**Manual reticle pod opener, 200 mm SMIF**

**Who and why**
- Mask rooms that open a few pods a day on a clean bench without power.
- The operator sets the pod down, unlocks the door in its floor by hand, lifts the cover off and parks it. The mask stays on the door.

**Volume and cost**
- 150 a year; works cost €400 at most, tooling €1,000 in all.

**Size and mass**
- Bench space, including all movement: 450 mm wide, 850 mm deep.
- Highest point: 65 mm. Mass: 5 kg at most.

**Use**
- Pod latches need up to 1.7 N m. Hand force: 15 N at most.
- If a latch jams, a 30 N push on the control does no damage.
- Both hands lift the cover, so the control stays at either end against a 2 N nudge.
- A hand resting on the control (20 N) does not press it onto the bench.
- The seat carries 50 N (a 1.5 kg pod and a hand). 50 N down on any edge does not tip the empty opener, and working it does not slide it.

**Clean room**
- ISO class 3, 20 to 24 °C; wiped with isopropanol and water.
- No grease, no fastener heads on top, no bearing or sliding joint above seat level.
- Metal that turns the latch drains its charge through the operator, who wears a wrist strap.

**Pod interface (SEMI E19.4, mm)**
- Seat opening 292.96 × 283.42 ±0.26; guides 16 to 29.97 high, at least 26.9 long.
- Latch key: two round-tipped pins, Ø3.175 ±0.025, on a 26.72 ±0.05 circle, 9.14 ±0.25 above the seat. At lock they lie across the width; unlocking turns them 86 ±0.5° anticlockwise from above.
- Registration pins, 11 high: two Ø8.5, 183.39 apart on a 231.78 circle; one Ø5.5 opposite, 116.59 from the centre. Only one pod orientation seats.

**Cover**
- Its rim fits a 293.5 × 285 opening. Nothing touches it more than 25 mm in from there.

The designer's answer:

### What the pod and the hand demand

The latch takes 1.7 N m through two pins on a 26.72 mm circle, so each pin carries 1700 / 26.72 = 64 N. At 15 N of hand force the control needs a radius of at least 1700 / 15 = 113 mm. The jam case is harsher: 30 N on the control goes straight into pins whose diameter the standard fixes. A longer control eases the hand but loads those pins more.

The rest is about space and dirt. Two places of about 290 mm square must fit on the bench, and whatever rubs must lie below the open mask.

### Two places on one bench, and a way to turn the key

| Choice | Alternative | Why it loses | Chosen |
|---|---|---|---|
| Cover's place | Beside the pod | 292.96 + 293.5 = 586 mm wide before any rim; limit 450 | Behind the pod |
| Turning the key | Ø60 knob at the near edge, belt to the key | 1700 / 30 = 57 N direct; geared 3.8:1 for 15 N it turns 327° and adds a second bearing | Lever fixed to the key |
| Deck | Aluminium plate, same shape | 2.07 dm³ × 2.7 = 5.6 kg; limit 5 | Acetal, 2.9 kg |
| Guides | Cut in one with the deck | 40 mm plate, with over 5 dm³ more to cut away | Eight separate blocks |
| Holding the ends | Friction pad | Drags with its full holding force all the way | Two ball plungers |

The deck is 335 × 655 × 15 mm. The width is the seat opening plus two 18 mm guides and a 3 mm rounded edge on each side. Behind the seat, a recess 10 mm deep takes the cover's rim on a ledge 15 to 16.25 mm wide along the sides and 22 mm at the corners. Inside the ledge the deck is open, so nothing touches the cover's inner faces.

### A lever in 15 mm of height

The deck stands 15 mm above the bench, and the lever swings in that gap. The deck's rounded corner lies 229 mm from the key's axis. The grip stands at 265 mm, which leaves 26 mm between them for a gloved finger.

The lever is 6 mm stainless sheet, 20 mm wide, with 3.15 mm free above and 5.85 mm below. Under a resting hand:

- Stress where the arm leaves the disc: 20 N × 205 mm / 120 mm³ = 34 MPa.
- Bending: 20 × 205³ / (3 × 193,000 × 360) = 0.8 mm.
- End play at the grip: 0.15 / 47 × 265 = 0.85 mm.

With the give of the plastic I estimate 2.8 mm in all, still to be tested.

### The key and its one bearing

The key hub has a 35 mm head in the deck's well, 0.2 mm below the seat. Its 24.9 mm journal runs dry in an acetal bush of 25 mm bore, screwed on from below. The hub goes in from above and the lever from below, so the bush is trapped between them. One screw clamps the lever against a steel shoulder and never squeezes the plastic. End play is the journal's length less the bush's: 9.95 − 9.8 = 0.15 mm. Ball bearings normally come greased, and a bore in the deck itself would put the wear into the largest piece.

The lever turns the hub through two flats, so torque does not rely on friction.

In a jam each latch pin takes 30 × 265 / 26.72 = 298 N, about 7.9 mm above where the hub grips it. That gives 2,350 N mm / 3.14 mm³ = 750 MPa. Stainless 304 would bend; 17-4PH aged to H900 yields at about 1,170 MPa. The pins bottom in blind holes, which sets their height and leaves the thrust face under the head whole.

### Stopping and staying at 0° and 86°

The two near legs are only 24 mm across and touch the lever's edge at its two end positions. At the end of the swing, extra hand force goes into a leg and not into the latch pins.

Two ball plungers in the deck press into 90° seats in the lever, 45 mm from the axis. Each pushes with about 9.7 N when seated, so the lever holds 2 × 9.7 × 45 / 265 = 3.3 N at the grip before friction. Being opposite each other, they press the hub onto its bush without tilting it.

### Placing the pod, with 0.26 mm allowed

Screws alone would let each guide shift by 0.25 mm in its 4.5 mm holes, or 0.5 mm over the opening. So each guide has a tongue with 0.1 mm of play in a slot, which shifts the opening by 0.16 mm at most, at the guides' ends. The slots, pin holes and well are placed in one set-up. All guide screws come from below.

The three registration pins are pressed down to a shoulder.

### Making 150 a year without moulds

| Piece | Count | Material | Process | What it asks of the shape |
|---|---|---|---|---|
| Deck | 1 | Acetal | Routed, drilled, tapped | Round inside corners, blind threads |
| Guide | 8 | Acetal | Milled | One shape for all; tongue and outline in one set-up |
| Leg, stop leg | 4 + 2 | Acetal | Turned | Equal height, one size of pad |
| Bush | 1 | Acetal | Turned | Bore, sleeve and upper thrust face in one chucking |
| Grip | 1 | Dissipative PP | Turned, tapped | Plain round shape |
| Cone pin, ball pin | 2 + 1 | Stainless 304 | Turned, polished | Lead-in on the shank |
| Key hub | 1 | Stainless 304 | Turned, then milled | Pin holes located from the flats |
| Latch pin | 2 | Stainless 17-4PH | Turned, aged, ground | Plain cylinder with a round nose |
| Lever | 1 | Stainless 304 | Laser cut; drive hole and seats milled | Stock thickness |
| Pad | 6 | Polyurethane | Cut on a steel-rule die | One thickness |

The cost aim rules out moulds: the tooling money has to cover one steel-rule die and simple jigs. It also settles the lever as a flat laser-cut piece.

Bought: cap and countersunk screws, washers, the countersunk end washer and the two press-in plungers.

### Building it from both sides

1. Press the registration pins into the deck.
2. Set the guides in their slots and screw them on from below.
3. Press in the plungers; screw on the bush.
4. Press the latch pins into the hub and lower it in from above.
5. Screw the grip to the lever, then fit lever, end washer and screw from below.
6. Screw on the legs and press in the pads.

### Check against the brief

- **Bench space:** met. 387 × 768 mm of 450 × 850 over the whole swing; the lever reaches 112 mm past the near edge.
- **Height:** met, 55 of 65 mm at the guides.
- **Mass:** met, 4.2 of 5 kg: deck 2.9, lever 0.6, guides 0.3, the rest 0.4.
- **Cost:** not costed. Separate guides, the flat lever and the absence of moulds serve it. Before release the opener must be priced against €400, and the die and jigs against €1,000.
- **Hand force:** met by calculation. 6.4 N for the latch plus about 5 N to leave a seat, about 11 of 15 N in all. The friction in it is to be tested.
- **Jam at 30 N:** met, 750 MPa in the latch pins. They bend at about 30 × 1,170 / 750 = 47 N, and there is no clutch to prevent it.
- **Holding:** met, 3.3 N against a 2 N nudge.
- **Resting hand:** 2.8 mm of 5.85 by estimate; to be tested. About 35 N of lift would bring the lever against the deck's corner.
- **Seat load:** met. As a beam over 272 mm, the deck sags about 0.1 mm under 50 N. Its stress is 50 × 272 / 4 / 12,560 = 0.3 MPa; acetal yields at about 65.
- **Tipping:** met. The worst place is the near right corner, 57 mm outside the line of the near feet: 41 N × 175 / 57 = about 125 N, against 50 N.
- **Sliding:** to be tested. With a pod on, a straight push of 15 N needs a friction coefficient of 0.27. A push at the grip also turns the opener, so it needs more; how much must be worked out to choose the pads' rubber.
- **Clean room:** layout met; particles at ISO class 3 to be tested. The bearing and detents lie below the seat and run dry, and no screw shows on top. A 0.25 mm ring gap round the hub remains to be wiped. Acetal, PP and stainless stand isopropanol and water; the pads need a polyurethane grade that does too.
- **Static:** the path runs from pins through hub, lever and grip to the hand; its resistance is to be tested. The white deck and guides insulate, so sensitive masks need an ioniser.
- **Seat opening:** missed in the worst case. The tongues' play takes up to 0.16 of the 0.26 mm, and a deck machined to size at 20 °C grows 293 × 0.00011 × 4 = 0.13 mm by 24 °C. That makes 0.29 mm before any machining error, so the tongues must fit their slots more closely. The opening is still to be measured.
- **Guides:** met, 25 mm high (16 to 29.97) and 70 mm long (at least 26.9).
- **Latch key:** height not shown with tolerances. At nominal sizes it is 9.14 mm with the plungers holding the key down. Lifted through the largest end play, 0.22 mm, it reaches 9.36 of the 9.39 mm allowed. The deck's thickness, bush, hub and pins share the last 0.03 mm, so their tolerances must be added up and the end play cut to suit. Pin diameter and circle are made to the given sizes, to be measured.
- **Swing:** met while the end screw clamps the lever firmly: 86° between stops, and slack at the leg screws shifts each end by under 0.1°. If the clamp slips, the play at the flats adds 0.33° either way and the ±0.5° is missed; to be tested after a jam. If it does slip, the flats need a closer fit. The standard can also be read as 70°, so a pod must be tried before the first lot. A change would move one stop leg and two seats.
- **Registration:** built to the given sizes, to be tried on a pod. A pod turned by 180° finds no holes over the pins; turned by 90°, its longer side meets the guides.
- **Cover:** met, the ledge reaches at most 22 of 25 mm in, at the corners.

design.py (build123d, millimetres) builds the pieces and their assembly, and ends with product, the parts list, where each made piece names the folder of its shop programs. Its other words: bodies: what moves as one, the first standing still; joins: how the copies of a body hold; joints: a tree, each at 0 in the pose drawn; holds_by: the pair that keeps a setting, or hand, or load; stops: copies that meet at the end of a range; followers: pushed along until they touch; order: each copy with the way it comes from, and how far; show: about six seconds of the product at work; carries: the load of its use; yearly: how many are made in a year; spec: the ratings, loads, sizes and flows of such a product.

FILE: design.py
"""Manual opener for 200 mm SMIF reticle pods. The key's axis is x = y = 0; the cover rest lies toward +y."""
from collections import namedtuple
from math import sqrt

from build123d import *


Thread = namedtuple("Thread", "d pitch tapped drilled")

# Pod seat: 200 mm SMIF port, SEMI E19.4
SEAT_X, SEAT_Y = 292.96, 283.42
PAIR_SPACING, PAIR_CIRCLE, SINGLE_X = 183.39, 231.78, 116.59  # locating pins; to be confirmed on a pod
LATCH_D, LATCH_CIRCLE, LATCH_H = 3.175, 26.72, 9.14
SWING, LATCH_TORQUE = 86, 1700  # degrees anticlockwise to unlock, and N mm; to be confirmed on a pod

# Deck with the cover rest
DECK_W, DECK_L, DECK_T, DECK_R, DECK_EDGE = 335, 655, 15, 20, 3
DECK_Y = (DECK_L - DECK_W) / 2
REST_Y, REST_W, REST_L, REST_R, REST_DEPTH, REST_EDGE = 323.5, 293.5, 285, 20, 10, 5
WINDOW_W, WINDOW_L, WINDOW_R, WINDOW_EDGE = 261, 255, 20, 2
DECK_THREAD = Thread(5, 0.8, 11.3, 12.6)  # legs
CHAMFER, ROOT_R = 0.5, 0.4  # broken edges, which clear the radius in turned corners
CLEAR = {3: 3.4, 4: 4.5, 5: 5.5}  # screw clearance holes, ISO 273
CSK_HEAD, CSK_SUNK = 2.24, 0.25  # ISO 10642: head over thread diameter, and how far it lies under the face

# Guides, each located by a tongue in a slot of the deck
GUIDE_L, GUIDE_W, GUIDE_H, GUIDE_R, GUIDE_EDGE, GUIDE_OFFSET = 70, 18, 25, 8, 6, 80
SLOT_L, SLOT_W, SLOT_DEPTH, TONGUE_H, TONGUE_PLAY = 44, 10, 3.3, 3, 0.1
GUIDE_THREAD, GUIDE_SCREW_SPACING = Thread(4, 0.7, 11, 13), 24
GUIDE_CBORE_D, GUIDE_CBORE_DEPTH = 10, 5.5
GUIDE_WASHER_D, GUIDE_WASHER_BORE, GUIDE_WASHER_T = 9, 4.3, 0.8  # ISO 7089 M4

# Locating pins
PIN_H, CONE_PIN_D, CONE_TIP_R, BALL_PIN_D = 11, 8.5, 1.5, 5.5
CONE_PIN_HOLE, BALL_PIN_HOLE, SHANK_L, PRESS = 6, 4.5, 12, 0.05
KNURL_FROM, KNURL_TO = 2, 8  # from the shank's end; the knurl is drawn plain
LEAD_L, LEAD_IN = 0.8, 0.3  # taper on pressed ends

# Key hub; the latch pins bottom in blind holes, which sets their height and leaves the thrust face whole
HUB_D, HUB_SINK, HUB_GAP, HUB_EDGE = 35, 0.2, 0.25, 0.3
HUB_T, BEARING_D, BEARING_PLAY, END_PLAY = 8, 25, 0.1, 0.15
SPIGOT_D, SPIGOT_FLATS, SPIGOT_L, HUB_THREAD = 14, 11, 5.5, Thread(5, 0.8, 10, 12.5)
LATCH_L, LATCH_HOLE, LATCH_MOUTH = 16, 3.15, 3.4
WASHER_D, WASHER_BORE, WASHER_T = 22, 5.3, 3.5  # countersunk shaft-end washer for M5
LATCH_DEPTH = LATCH_L - LATCH_H - HUB_SINK

# Bush: the key's dry bearing and both its thrust faces, screwed under the deck
WELL_D = HUB_D + 2 * HUB_GAP
BUSH_D, FLANGE_D, FLANGE_T = WELL_D - 0.1, 60, 3
BUSH_THREAD, BUSH_SCREW_RADIUS = Thread(3, 0.5, 10.5, 12), 24

# Lever, grip and detents
LEVER_W, LEVER_ANGLE = 20, -128  # from +x, locked
LEVER_L, LEVER_T, DISC_D, NECK_R = 270, 6, 104, 12
DRIVE_L, DRIVE_W, DRIVE_R = SPIGOT_D + 0.05, SPIGOT_FLATS + 0.05, 2
GRIP_RADIUS, GRIP_D, GRIP_H, GRIP_EDGE = 265, 20, 36, 6
GRIP_THREAD, GRIP_SCREW_SPACING = Thread(4, 0.7, 12, 14), 10  # two screws keep the grip from turning
DETENT_RADIUS, DETENT_SEAT_D = 45, 6.4  # 90 degree cones, so that the balls bear on a face
PLUNGER_D, PLUNGER_L, COLLAR_D, COLLAR_T, BALL_D, PLUNGER_STROKE = 10.05, 13, 11, 1.7, 8.5, 3.3
PLUNGER_HOLE, PLUNGER_HOLE_DEPTH = 10, 12  # H7 for a body of 10 +0.1

# Legs; the slim near pair also stops the lever, locked and unlocked
LEG_D, LEG_X, LEG_ROWS = 45, 144.5, (145, 463.5)
STOP_D, STOP_RADII = 24, (200, 188)  # the second as far forward as the deck's edge lets it stand
LEG_H, LEG_CBORE_D, LEG_WEB = 13, 10, 6
PAD_D, PAD_BORE, PAD_T, PAD_SINK = 19, 10, 4, 2
PAD_LIP_D, PAD_GROOVE_D, PAD_GROOVE_W = 18, 18.6, 1.1  # the leg's lip bites into the pad as a barb

# Heights above the bench; the end play is the journal's length less the bush's, both turned
Z_UNDER = LEG_H + PAD_T - PAD_SINK
Z_SEAT = Z_UNDER + DECK_T
Z_HUB = Z_SEAT - HUB_SINK
Z_BUSH = Z_UNDER - FLANGE_T
Z_SHOULDER = Z_BUSH - END_PLAY
Z_LEVER = Z_SHOULDER - LEVER_T
Z_WASHER = Z_LEVER - WASHER_T
Z_GUIDE_WASHER = Z_UNDER + GUIDE_CBORE_DEPTH - GUIDE_WASHER_T
Z_BALL = Z_SHOULDER - DETENT_SEAT_D / 2 + BALL_D / sqrt(2)
BUSH_L = Z_HUB - HUB_T - Z_BUSH
SHOULDER = Z_HUB - Z_SHOULDER  # from the hub's face to the lever
HUB_L = SHOULDER + SPIGOT_L
BALL_PRELOAD = Z_BALL - BALL_D / 2 - (Z_UNDER - COLLAR_T - PLUNGER_STROKE)


def polar(radius, angle, aside=0):
    """The point at a radius and angle from the key's axis, moved aside anticlockwise."""
    return tuple(Vector(radius, aside).rotate(Axis.Z, angle))[:2]


SIDES = ((0, SEAT_Y), (90, SEAT_X), (180, SEAT_Y), (270, SEAT_X))
GUIDES = [Rot(Z=turn) * Pos(side * GUIDE_OFFSET, (opening + GUIDE_W) / 2) for turn, opening in SIDES for side in (1, -1)]
GUIDE_HOLES = [(-GUIDE_SCREW_SPACING / 2, 0), (GUIDE_SCREW_SPACING / 2, 0)]
GUIDE_SCREWS = [tuple((guide * Pos(hole)).position)[:2] for guide in GUIDES for hole in GUIDE_HOLES]
CONE_PINS = [(-sqrt(PAIR_CIRCLE**2 - PAIR_SPACING**2) / 2, side * PAIR_SPACING / 2) for side in (1, -1)]
BALL_PIN = (SINGLE_X, 0)
LEGS = [(side * LEG_X, y) for y in LEG_ROWS for side in (-1, 1)]
STOPS = [polar(radius, LEVER_ANGLE + turn, side * (LEVER_W + STOP_D) / 2)
         for radius, turn, side in zip(STOP_RADII, (0, SWING), (-1, 1))]
FEET = LEGS + STOPS
BUSH_SCREWS = [polar(BUSH_SCREW_RADIUS, angle) for angle in range(45, 360, 90)]
PLUNGERS = [polar(DETENT_RADIUS, angle) for angle in (0, 180)]
GRIP_HOLES = [(-GRIP_SCREW_SPACING / 2, 0), (GRIP_SCREW_SPACING / 2, 0)]
# In the frame of hub and lever, whose x runs along the lever
LATCH_PINS = [polar(LATCH_CIRCLE / 2, angle - LEVER_ANGLE) for angle in (0, 180)]
DETENT_SEATS = [polar(DETENT_RADIUS, angle - LEVER_ANGLE - turn) for angle in (0, 180) for turn in (SWING, 0)]
GRIP_SCREWS = [(GRIP_RADIUS + x, y) for x, y in GRIP_HOLES]
UP = (Align.CENTER, Align.CENTER, Align.MIN)
DOWN = (Align.CENTER, Align.CENTER, Align.MAX)
FROM_BELOW = Rot(X=180)


def tapped_hole(thread):
    Hole(thread.d / 2, thread.tapped)
    Hole((thread.d - thread.pitch) / 2, thread.drilled)


def rim(builder, end):
    """The outer edges of the lowest (0) or highest (-1) face."""
    return builder.faces().sort_by(Axis.Z)[end].outer_wire().edges()


def circle(builder, d, z):
    """The round edge of that diameter at that height."""
    return builder.edges().filter_by(GeomType.CIRCLE).filter_by(lambda e: abs(2 * e.radius - d) + abs(e.arc_center.Z - z) < 0.001)


def countersink_d(thread):
    return CSK_HEAD * thread.d + 2 * CSK_SUNK


def countersunk_holes(places, thread):
    """Screw holes from the face at z = 0."""
    with Locations(*[Pos(at) * FROM_BELOW for at in places]):
        CounterSinkHole(CLEAR[thread.d] / 2, countersink_d(thread) / 2, counter_sink_angle=90)


def shank(d, length):
    """Half the section of a pressed end below z = 0, with its lead-in."""
    return (0, -length), (d / 2 - LEAD_IN, -length), (d / 2, LEAD_L - length), (d / 2, 0)


def make_deck():
    with BuildPart() as deck:
        with BuildSketch(), Locations((0, DECK_Y)):
            RectangleRounded(DECK_W, DECK_L, DECK_R)
        extrude(amount=DECK_T)
        fillet(rim(deck, -1), DECK_EDGE)
        # Cover rest: a ledge round an open window
        with BuildSketch(Plane.XY.offset(DECK_T)), Locations((0, REST_Y)):
            RectangleRounded(REST_W, REST_L, REST_R)
        extrude(amount=-REST_DEPTH, mode=Mode.SUBTRACT)
        fillet(deck.edges(Select.LAST).group_by(Axis.Z)[-1], REST_EDGE)
        with BuildSketch(), Locations((0, REST_Y)):
            RectangleRounded(WINDOW_W, WINDOW_L, WINDOW_R)
        extrude(amount=DECK_T, mode=Mode.SUBTRACT)
        fillet(deck.edges(Select.LAST).group_by(Axis.Z)[-1], WINDOW_EDGE)
        # Key well, locating pins and the guides' slots
        Hole(WELL_D / 2)
        chamfer(deck.edges().group_by(Axis.Z)[0], CHAMFER)
        with Locations(*CONE_PINS):
            Hole(CONE_PIN_HOLE / 2)
        with Locations(BALL_PIN):
            Hole(BALL_PIN_HOLE / 2)
        with BuildSketch(Plane.XY.offset(DECK_T)), Locations(*GUIDES):
            SlotOverall(SLOT_L, SLOT_W)
        extrude(amount=-SLOT_DEPTH, mode=Mode.SUBTRACT)
        # Fixings in the underside
        with Locations(*[Pos(at) * FROM_BELOW for at in GUIDE_SCREWS]):
            CounterBoreHole(CLEAR[GUIDE_THREAD.d] / 2, GUIDE_CBORE_D / 2, GUIDE_CBORE_DEPTH)
        with Locations(*FEET):
            tapped_hole(DECK_THREAD)
        with Locations(*BUSH_SCREWS):
            tapped_hole(BUSH_THREAD)
        with Locations(*PLUNGERS):
            Hole(PLUNGER_HOLE / 2, PLUNGER_HOLE_DEPTH)
    return deck.part


def make_guide():
    with BuildPart() as guide:
        with BuildSketch():
            RectangleRounded(GUIDE_L, GUIDE_W, GUIDE_R)
        extrude(amount=GUIDE_H)
        fillet(rim(guide, -1), GUIDE_EDGE)
        with BuildSketch():
            SlotOverall(SLOT_L - TONGUE_PLAY, SLOT_W - TONGUE_PLAY)
        extrude(amount=-TONGUE_H)
        with Locations((0, 0, -TONGUE_H)), Locations(*GUIDE_HOLES):
            tapped_hole(GUIDE_THREAD)
    return guide.part


def make_cone_pin():
    r = CONE_PIN_D / 2
    apex = PIN_H + CONE_TIP_R * (sqrt(2) - 1)
    with BuildPart() as pin:
        with BuildSketch(Plane.XZ):
            with BuildLine():
                Polyline(*shank(CONE_PIN_HOLE + PRESS, SHANK_L), (r, 0), (r, apex - r), (0, apex), close=True)
            make_face()
        revolve(axis=Axis.Z)
        # Rounded nose on the 90 degree cone
        split(bisect_by=Plane.XY.offset(apex - CONE_TIP_R / sqrt(2)), keep=Keep.BOTTOM)
        with Locations((0, 0, PIN_H - CONE_TIP_R)):
            Sphere(CONE_TIP_R)
    return pin.part


def round_nosed_pin(d, height, shank_d, shank_l):
    r = d / 2
    with BuildPart() as pin:
        with BuildSketch(Plane.XZ):
            with BuildLine():
                Polyline(*dict.fromkeys([(0, height), *shank(shank_d, shank_l), (r, 0), (r, height - r)]))
                RadiusArc((0, height), (r, height - r), r)
            make_face()
        revolve(axis=Axis.Z)
    return pin.part


def make_ball_pin():
    return round_nosed_pin(BALL_PIN_D, PIN_H, BALL_PIN_HOLE + PRESS, SHANK_L)


def make_latch_pin():
    return round_nosed_pin(LATCH_D, LATCH_H + HUB_SINK, LATCH_D, LATCH_DEPTH)


def make_key_hub():
    journal = BEARING_D - BEARING_PLAY
    with BuildPart() as hub:
        Cylinder(HUB_D / 2, HUB_T, align=DOWN)
        chamfer(hub.edges().filter_by(GeomType.CIRCLE), HUB_EDGE)
        Cylinder(journal / 2, SHOULDER, align=DOWN)
        chamfer(rim(hub, 0), CHAMFER)
        Cylinder(SPIGOT_D / 2, HUB_L, align=DOWN)
        fillet(circle(hub, journal, -HUB_T) + circle(hub, SPIGOT_D, -SHOULDER), ROOT_R)
        # Two flats on the spigot drive the lever
        with BuildSketch(Plane.XY.offset(-SHOULDER)):
            Circle(HUB_D / 2)
            Rectangle(2 * HUB_D, SPIGOT_FLATS, mode=Mode.SUBTRACT)
        extrude(amount=-SPIGOT_L, mode=Mode.SUBTRACT)
        with Locations((0, 0, -HUB_L)):
            tapped_hole(HUB_THREAD)
        with Locations(*LATCH_PINS):
            CounterSinkHole(LATCH_HOLE / 2, LATCH_MOUTH / 2, LATCH_DEPTH, 90)
    return hub.part


def make_bush():
    with BuildPart() as bush:
        Cylinder(FLANGE_D / 2, FLANGE_T, align=UP)
        chamfer(rim(bush, 0), CHAMFER)
        Cylinder(BUSH_D / 2, BUSH_L, align=UP)
        fillet(circle(bush, BUSH_D, FLANGE_T), ROOT_R)
        Hole(BEARING_D / 2)
        chamfer(bush.edges().group_by(Axis.Z)[-1], CHAMFER)
        countersunk_holes(BUSH_SCREWS, BUSH_THREAD)
    return bush.part


def ring(d, bore, thickness):
    with BuildPart() as disc:
        Cylinder(d / 2, thickness, align=UP)
        Hole(bore / 2)
    return disc.part


def make_end_washer():
    with BuildPart() as washer:
        Cylinder(WASHER_D / 2, WASHER_T, align=UP)
        with Locations(FROM_BELOW):
            CounterSinkHole(WASHER_BORE / 2, CSK_HEAD * HUB_THREAD.d / 2, counter_sink_angle=90)
    return washer.part


def make_lever():
    with BuildPart() as lever:
        with BuildSketch() as outline:
            Circle(DISC_D / 2)
            SlotCenterPoint((LEVER_L / 2, 0), (LEVER_L, 0), LEVER_W)
            fillet(outline.vertices().filter_by_position(Axis.X, 0, DISC_D / 2, inclusive=(False, False)), NECK_R)
            RectangleRounded(DRIVE_L, DRIVE_W, DRIVE_R, mode=Mode.SUBTRACT)
        extrude(amount=LEVER_T)
        chamfer(lever.faces().sort_by(Axis.Z)[-1].inner_wires().edges(), CHAMFER)
        with Locations((0, 0, LEVER_T)), Locations(*DETENT_SEATS):
            Cone(0, DETENT_SEAT_D / 2, DETENT_SEAT_D / 2, align=DOWN, mode=Mode.SUBTRACT)
        countersunk_holes(GRIP_SCREWS, GRIP_THREAD)
    return lever.part


def make_grip():
    with BuildPart() as grip:
        Cylinder(GRIP_D / 2, GRIP_H, align=UP)
        fillet(rim(grip, -1), GRIP_EDGE)
        chamfer(rim(grip, 0), CHAMFER)
        with Locations(*GRIP_HOLES):
            tapped_hole(GRIP_THREAD)
    return grip.part


def make_leg(d=LEG_D):
    with BuildPart() as leg:
        Cylinder(d / 2, LEG_H, align=UP)
        Hole(PAD_LIP_D / 2, PAD_SINK)
        chamfer(leg.edges().group_by(Axis.Z)[0], CHAMFER)
        with Locations((0, 0, PAD_SINK)):
            Cylinder(PAD_GROOVE_D / 2, PAD_GROOVE_W, align=DOWN, mode=Mode.SUBTRACT)
        Hole(LEG_CBORE_D / 2, LEG_H - LEG_WEB)
        Hole(CLEAR[DECK_THREAD.d] / 2)
    return leg.part


def make_stop_leg():
    return make_leg(STOP_D)


def make_pad():
    return ring(PAD_D, PAD_BORE, PAD_T)


def make_plunger():
    with BuildPart() as plunger:
        Cylinder(PLUNGER_D / 2, PLUNGER_L - COLLAR_T, align=UP)
        Cylinder(COLLAR_D / 2, COLLAR_T, align=DOWN)
        Hole(BALL_D / 2 + 0.05, PLUNGER_L - 2 * COLLAR_T)
    return plunger.part


def make_plunger_ball():
    with BuildPart() as ball:
        Sphere(BALL_D / 2)
    return ball.part


def make_screw(d, length, key, head_d=None):
    """A socket screw that points to -z: a cap head on z = 0 or, without head_d, a countersunk head under it."""
    top = d if head_d else 0
    with BuildPart() as screw:
        if head_d:
            Cylinder(head_d / 2, top, align=UP)
            fillet(rim(screw, -1), 0.1 * d)
        else:
            Cone(d / 2, CSK_HEAD * d / 2, (CSK_HEAD - 1) * d / 2, align=DOWN)
        Cylinder(d / 2, length, align=DOWN)
        chamfer(rim(screw, 0), 0.12 * d)
        with BuildSketch(Plane.XY.offset(top)):
            RegularPolygon(key / 2, 6, major_radius=False)
        extrude(amount=-0.45 * d, mode=Mode.SUBTRACT)
    return screw.part


if __name__ == "__main__":
    guide, leg, stop_leg, pad = make_guide(), make_leg(), make_stop_leg(), make_pad()
    cone_pin, latch_pin, plunger, ball = make_cone_pin(), make_latch_pin(), make_plunger(), make_plunger_ball()
    guide_screw, leg_screw = make_screw(4, 16, 3, head_d=7), make_screw(5, 16, 4, head_d=8.5)
    bush_screw, grip_screw, hub_screw = make_screw(3, 12, 2), make_screw(4, 16, 2.5), make_screw(5, 12, 3)
    guide_washer = ring(GUIDE_WASHER_D, GUIDE_WASHER_BORE, GUIDE_WASHER_T)
    key = Rot(Z=LEVER_ANGLE)
    assembly = Compound(children=[
        Pos(Z=Z_UNDER) * make_deck(),  # Deck-1
        *[Pos(Z=Z_SEAT) * place * guide for place in GUIDES],  # Guide
        *[Pos(*at, Z_GUIDE_WASHER) * guide_washer for at in GUIDE_SCREWS],  # Guide washer
        *[Pos(*at, Z_GUIDE_WASHER) * FROM_BELOW * guide_screw for at in GUIDE_SCREWS],  # Guide screw
        *[Pos(*at, Z_SEAT) * cone_pin for at in CONE_PINS],  # Cone pin
        Pos(*BALL_PIN, Z_SEAT) * make_ball_pin(),  # Ball pin-1
        Pos(Z=Z_BUSH) * make_bush(),  # Bush-1
        *[Pos(*at, Z_BUSH + CSK_SUNK) * FROM_BELOW * bush_screw for at in BUSH_SCREWS],  # Bush screw
        key * Pos(Z=Z_HUB) * make_key_hub(),  # Key hub-1
        *[key * Pos(*at, Z_HUB) * latch_pin for at in LATCH_PINS],  # Latch pin
        key * Pos(Z=Z_LEVER) * make_lever(),  # Lever-1
        Pos(Z=Z_WASHER) * make_end_washer(),  # End washer-1
        Pos(Z=Z_WASHER) * FROM_BELOW * hub_screw,  # Hub screw-1
        key * Pos(GRIP_RADIUS, 0, Z_SHOULDER) * make_grip(),  # Grip-1
        *[key * Pos(*at, Z_LEVER + CSK_SUNK) * FROM_BELOW * grip_screw for at in GRIP_SCREWS],  # Grip screw
        *[Pos(*at, Z_UNDER) * plunger for at in PLUNGERS],  # Plunger
        *[Pos(*at, Z_BALL) * ball for at in PLUNGERS],  # Plunger ball
        *[Pos(*at, Z_UNDER - LEG_H) * leg for at in LEGS],  # Leg
        *[Pos(*at, Z_UNDER - LEG_H) * stop_leg for at in STOPS],  # Stop leg
        *[Pos(*at, Z_UNDER - LEG_WEB) * FROM_BELOW * leg_screw for at in FEET],  # Leg screw
        *[Pos(*at) * pad for at in FEET],  # Pad
    ])

ACETAL, STAINLESS, HARD_STAINLESS = "acetal (POM)", "stainless steel 304", "stainless steel 17-4PH"
DISSIPATIVE = "PP ESD"  # the grip drains the steel key through the operator's wrist strap
WHITE = {"material": ACETAL, "finish": "#ecebe4 plastic"}
STEEL = {"material": STAINLESS, "finish": "stainless steel"}
PLUNGER = "press-in spring ball plunger 10 x 13, stainless with acetal ball, stroke 3.3, 8.5 to 18.5 N"


def copies(name, places):
    return [f"{name}-{n + 1}" for n in range(len(places))]


def put(names, way, travel=30):
    return {"put": names, "from": [0, 0, way], "travel": travel}


product = {
    "name": "Manual reticle pod opener",
    "yearly": 150,
    "pieces": {
        "Deck": {"folder": "deck", **WHITE},
        "Guide": {"folder": "guide", **WHITE},
        "Leg": {"folder": "leg", **WHITE},
        "Stop leg": {"folder": "stop_leg", **WHITE},
        "Bush": {"folder": "bush", **WHITE},
        "Grip": {"folder": "grip", "material": DISSIPATIVE, "finish": "black plastic"},
        "Cone pin": {"folder": "cone_pin", **STEEL},
        "Ball pin": {"folder": "ball_pin", **STEEL},
        "Latch pin": {"folder": "latch_pin", **STEEL, "material": HARD_STAINLESS},
        "Key hub": {"folder": "key_hub", **STEEL},
        "Lever": {"folder": "lever", **STEEL},
        "Pad": {"folder": "pad", "material": "rubber PU", "finish": "grey rubber"},
        "Guide screw": {"bought": "ISO4762 M4x16", **STEEL},
        "Guide washer": {"bought": "ISO7089 M4", **STEEL},
        "Leg screw": {"bought": "ISO4762 M5x16", **STEEL},
        "Bush screw": {"bought": "ISO10642 M3x12", **STEEL},
        "Hub screw": {"bought": "ISO10642 M5x12", **STEEL},  # with a nylon locking patch
        "Grip screw": {"bought": "ISO10642 M4x16", **STEEL},
        "End washer": {"bought": "countersunk shaft-end washer 22 x 5.3 x 3.5", "grams": 9, **STEEL},
        "Plunger": {"bought": PLUNGER, "grams": 3, **STEEL},
        "Plunger ball": {"bought": PLUNGER, "grams": 0.5, **WHITE},
    },
    "bodies": {
        "frame": ["Deck-1"],
        "key": ["Key hub-1", "Latch pin-1", "Latch pin-2", "Lever-1", "End washer-1", "Hub screw-1",
                "Grip-1", "Grip screw-1", "Grip screw-2"],
        "ball 1": ["Plunger ball-1"],
        "ball 2": ["Plunger ball-2"],
    },
    "joins": [
        *[[name, "Deck-1", "press"] for name in ("Cone pin-1", "Cone pin-2", "Ball pin-1", "Plunger-1", "Plunger-2")],
        *[[name, "Key hub-1", "press"] for name in copies("Latch pin", LATCH_PINS)],
        *[[pad, leg, "press"] for pad, leg in zip(copies("Pad", FEET), copies("Leg", LEGS) + copies("Stop leg", STOPS))],
    ],
    "joints": [
        {"name": "unlock", "type": "hinge", "on": "frame", "moves": "key", "at": [0, 0, Z_UNDER], "axis": [0, 0, 1],
         "range": [0, SWING], "holds_by": ["Plunger ball-1", "Lever-1"]},  # both balls hold, at the two ends only
        *[{"name": f"detent {n}", "type": "slide", "on": "frame", "moves": f"ball {n}", "at": [*at, Z_UNDER],
           "axis": [0, 0, 1], "range": [-BALL_PRELOAD, PLUNGER_STROKE - BALL_PRELOAD]} for n, at in enumerate(PLUNGERS, 1)],
    ],
    "stops": [
        {"joint": "unlock", "at": 0, "between": ["Lever-1", "Stop leg-1"]},
        {"joint": "unlock", "at": SWING, "between": ["Lever-1", "Stop leg-2"]},
    ],
    "followers": [{"joint": f"detent {n}", "between": [f"Plunger ball-{n}", "Lever-1"], "toward": -1} for n in (1, 2)],
    "order": [
        {"put": ["Deck-1"]},
        put(["Cone pin-1", "Cone pin-2", "Ball pin-1"], 1),
        put(copies("Guide", GUIDES), 1),
        put(copies("Guide washer", GUIDE_SCREWS), -1),
        put(copies("Guide screw", GUIDE_SCREWS), -1),
        put(["Plunger-1", "Plunger ball-1"], -1),
        put(["Plunger-2", "Plunger ball-2"], -1),
        put(["Bush-1"], -1),
        put(copies("Bush screw", BUSH_SCREWS), -1),
        {"group": "hub", "steps": [{"put": ["Key hub-1"]}, put(copies("Latch pin", LATCH_PINS), 1)]},
        put(["@hub"], 1, 55),
        {"group": "lever", "steps": [{"put": ["Lever-1"]}, put(["Grip-1"], 1), put(copies("Grip screw", GRIP_SCREWS), -1)]},
        put(["@lever"], -1, 50),
        put(["End washer-1"], -1),
        put(["Hub screw-1"], -1),
        put(copies("Leg", LEGS) + copies("Stop leg", STOPS), -1),
        put(copies("Leg screw", FEET), -1),
        put(copies("Pad", FEET), -1),
    ],
    "show": [
        {"move": {"unlock": SWING}, "seconds": 2.5},
        {"move": {"unlock": SWING}, "seconds": 1},
        {"move": {"unlock": 0}, "seconds": 2.5},
    ],
    "carries": [{"on": ["Deck-1"], "newtons": 50}],  # a pod and the hand that steadies it
    "spec": {
        "size": [None, None, Z_SEAT + GUIDE_H],
        "grams": 4200,
        "range_c": [20, 24],
        "mates": [
            ["Deck-1", "SMIF 200 port, SEMI E19.4", [0, 0, Z_SEAT], [0, 0, 1]],
            ["Key hub-1", "SMIF 200 latch key, SEMI E19.4", [0, 0, Z_SEAT], [0, 0, 1]],
            ["Deck-1", "SMIF 200 pod cover rest", [0, REST_Y, Z_SEAT - REST_DEPTH], [0, 0, 1]],
        ],
        "work": [{"drive": "unlock", "by": "hand", "out": "unlock", "travel": SWING, "newtons": LATCH_TORQUE}],
        "loads": [
            {"joint": "unlock", "newtons": 20},
            {"on": "Grip-1", "newtons": 20, "way": [0, 0, -1], "at": [*polar(GRIP_RADIUS, LEVER_ANGLE), Z_SHOULDER + GRIP_H]},  # a resting hand
            *[{"on": f"Latch pin-{n}", "newtons": round(LATCH_TORQUE / LATCH_CIRCLE), "way": [0, -side, 0],
               "at": [side * LATCH_CIRCLE / 2, 0, Z_SEAT + LATCH_H - LATCH_D / 2]} for n, side in ((1, 1), (2, -1))],
        ],
    },
}
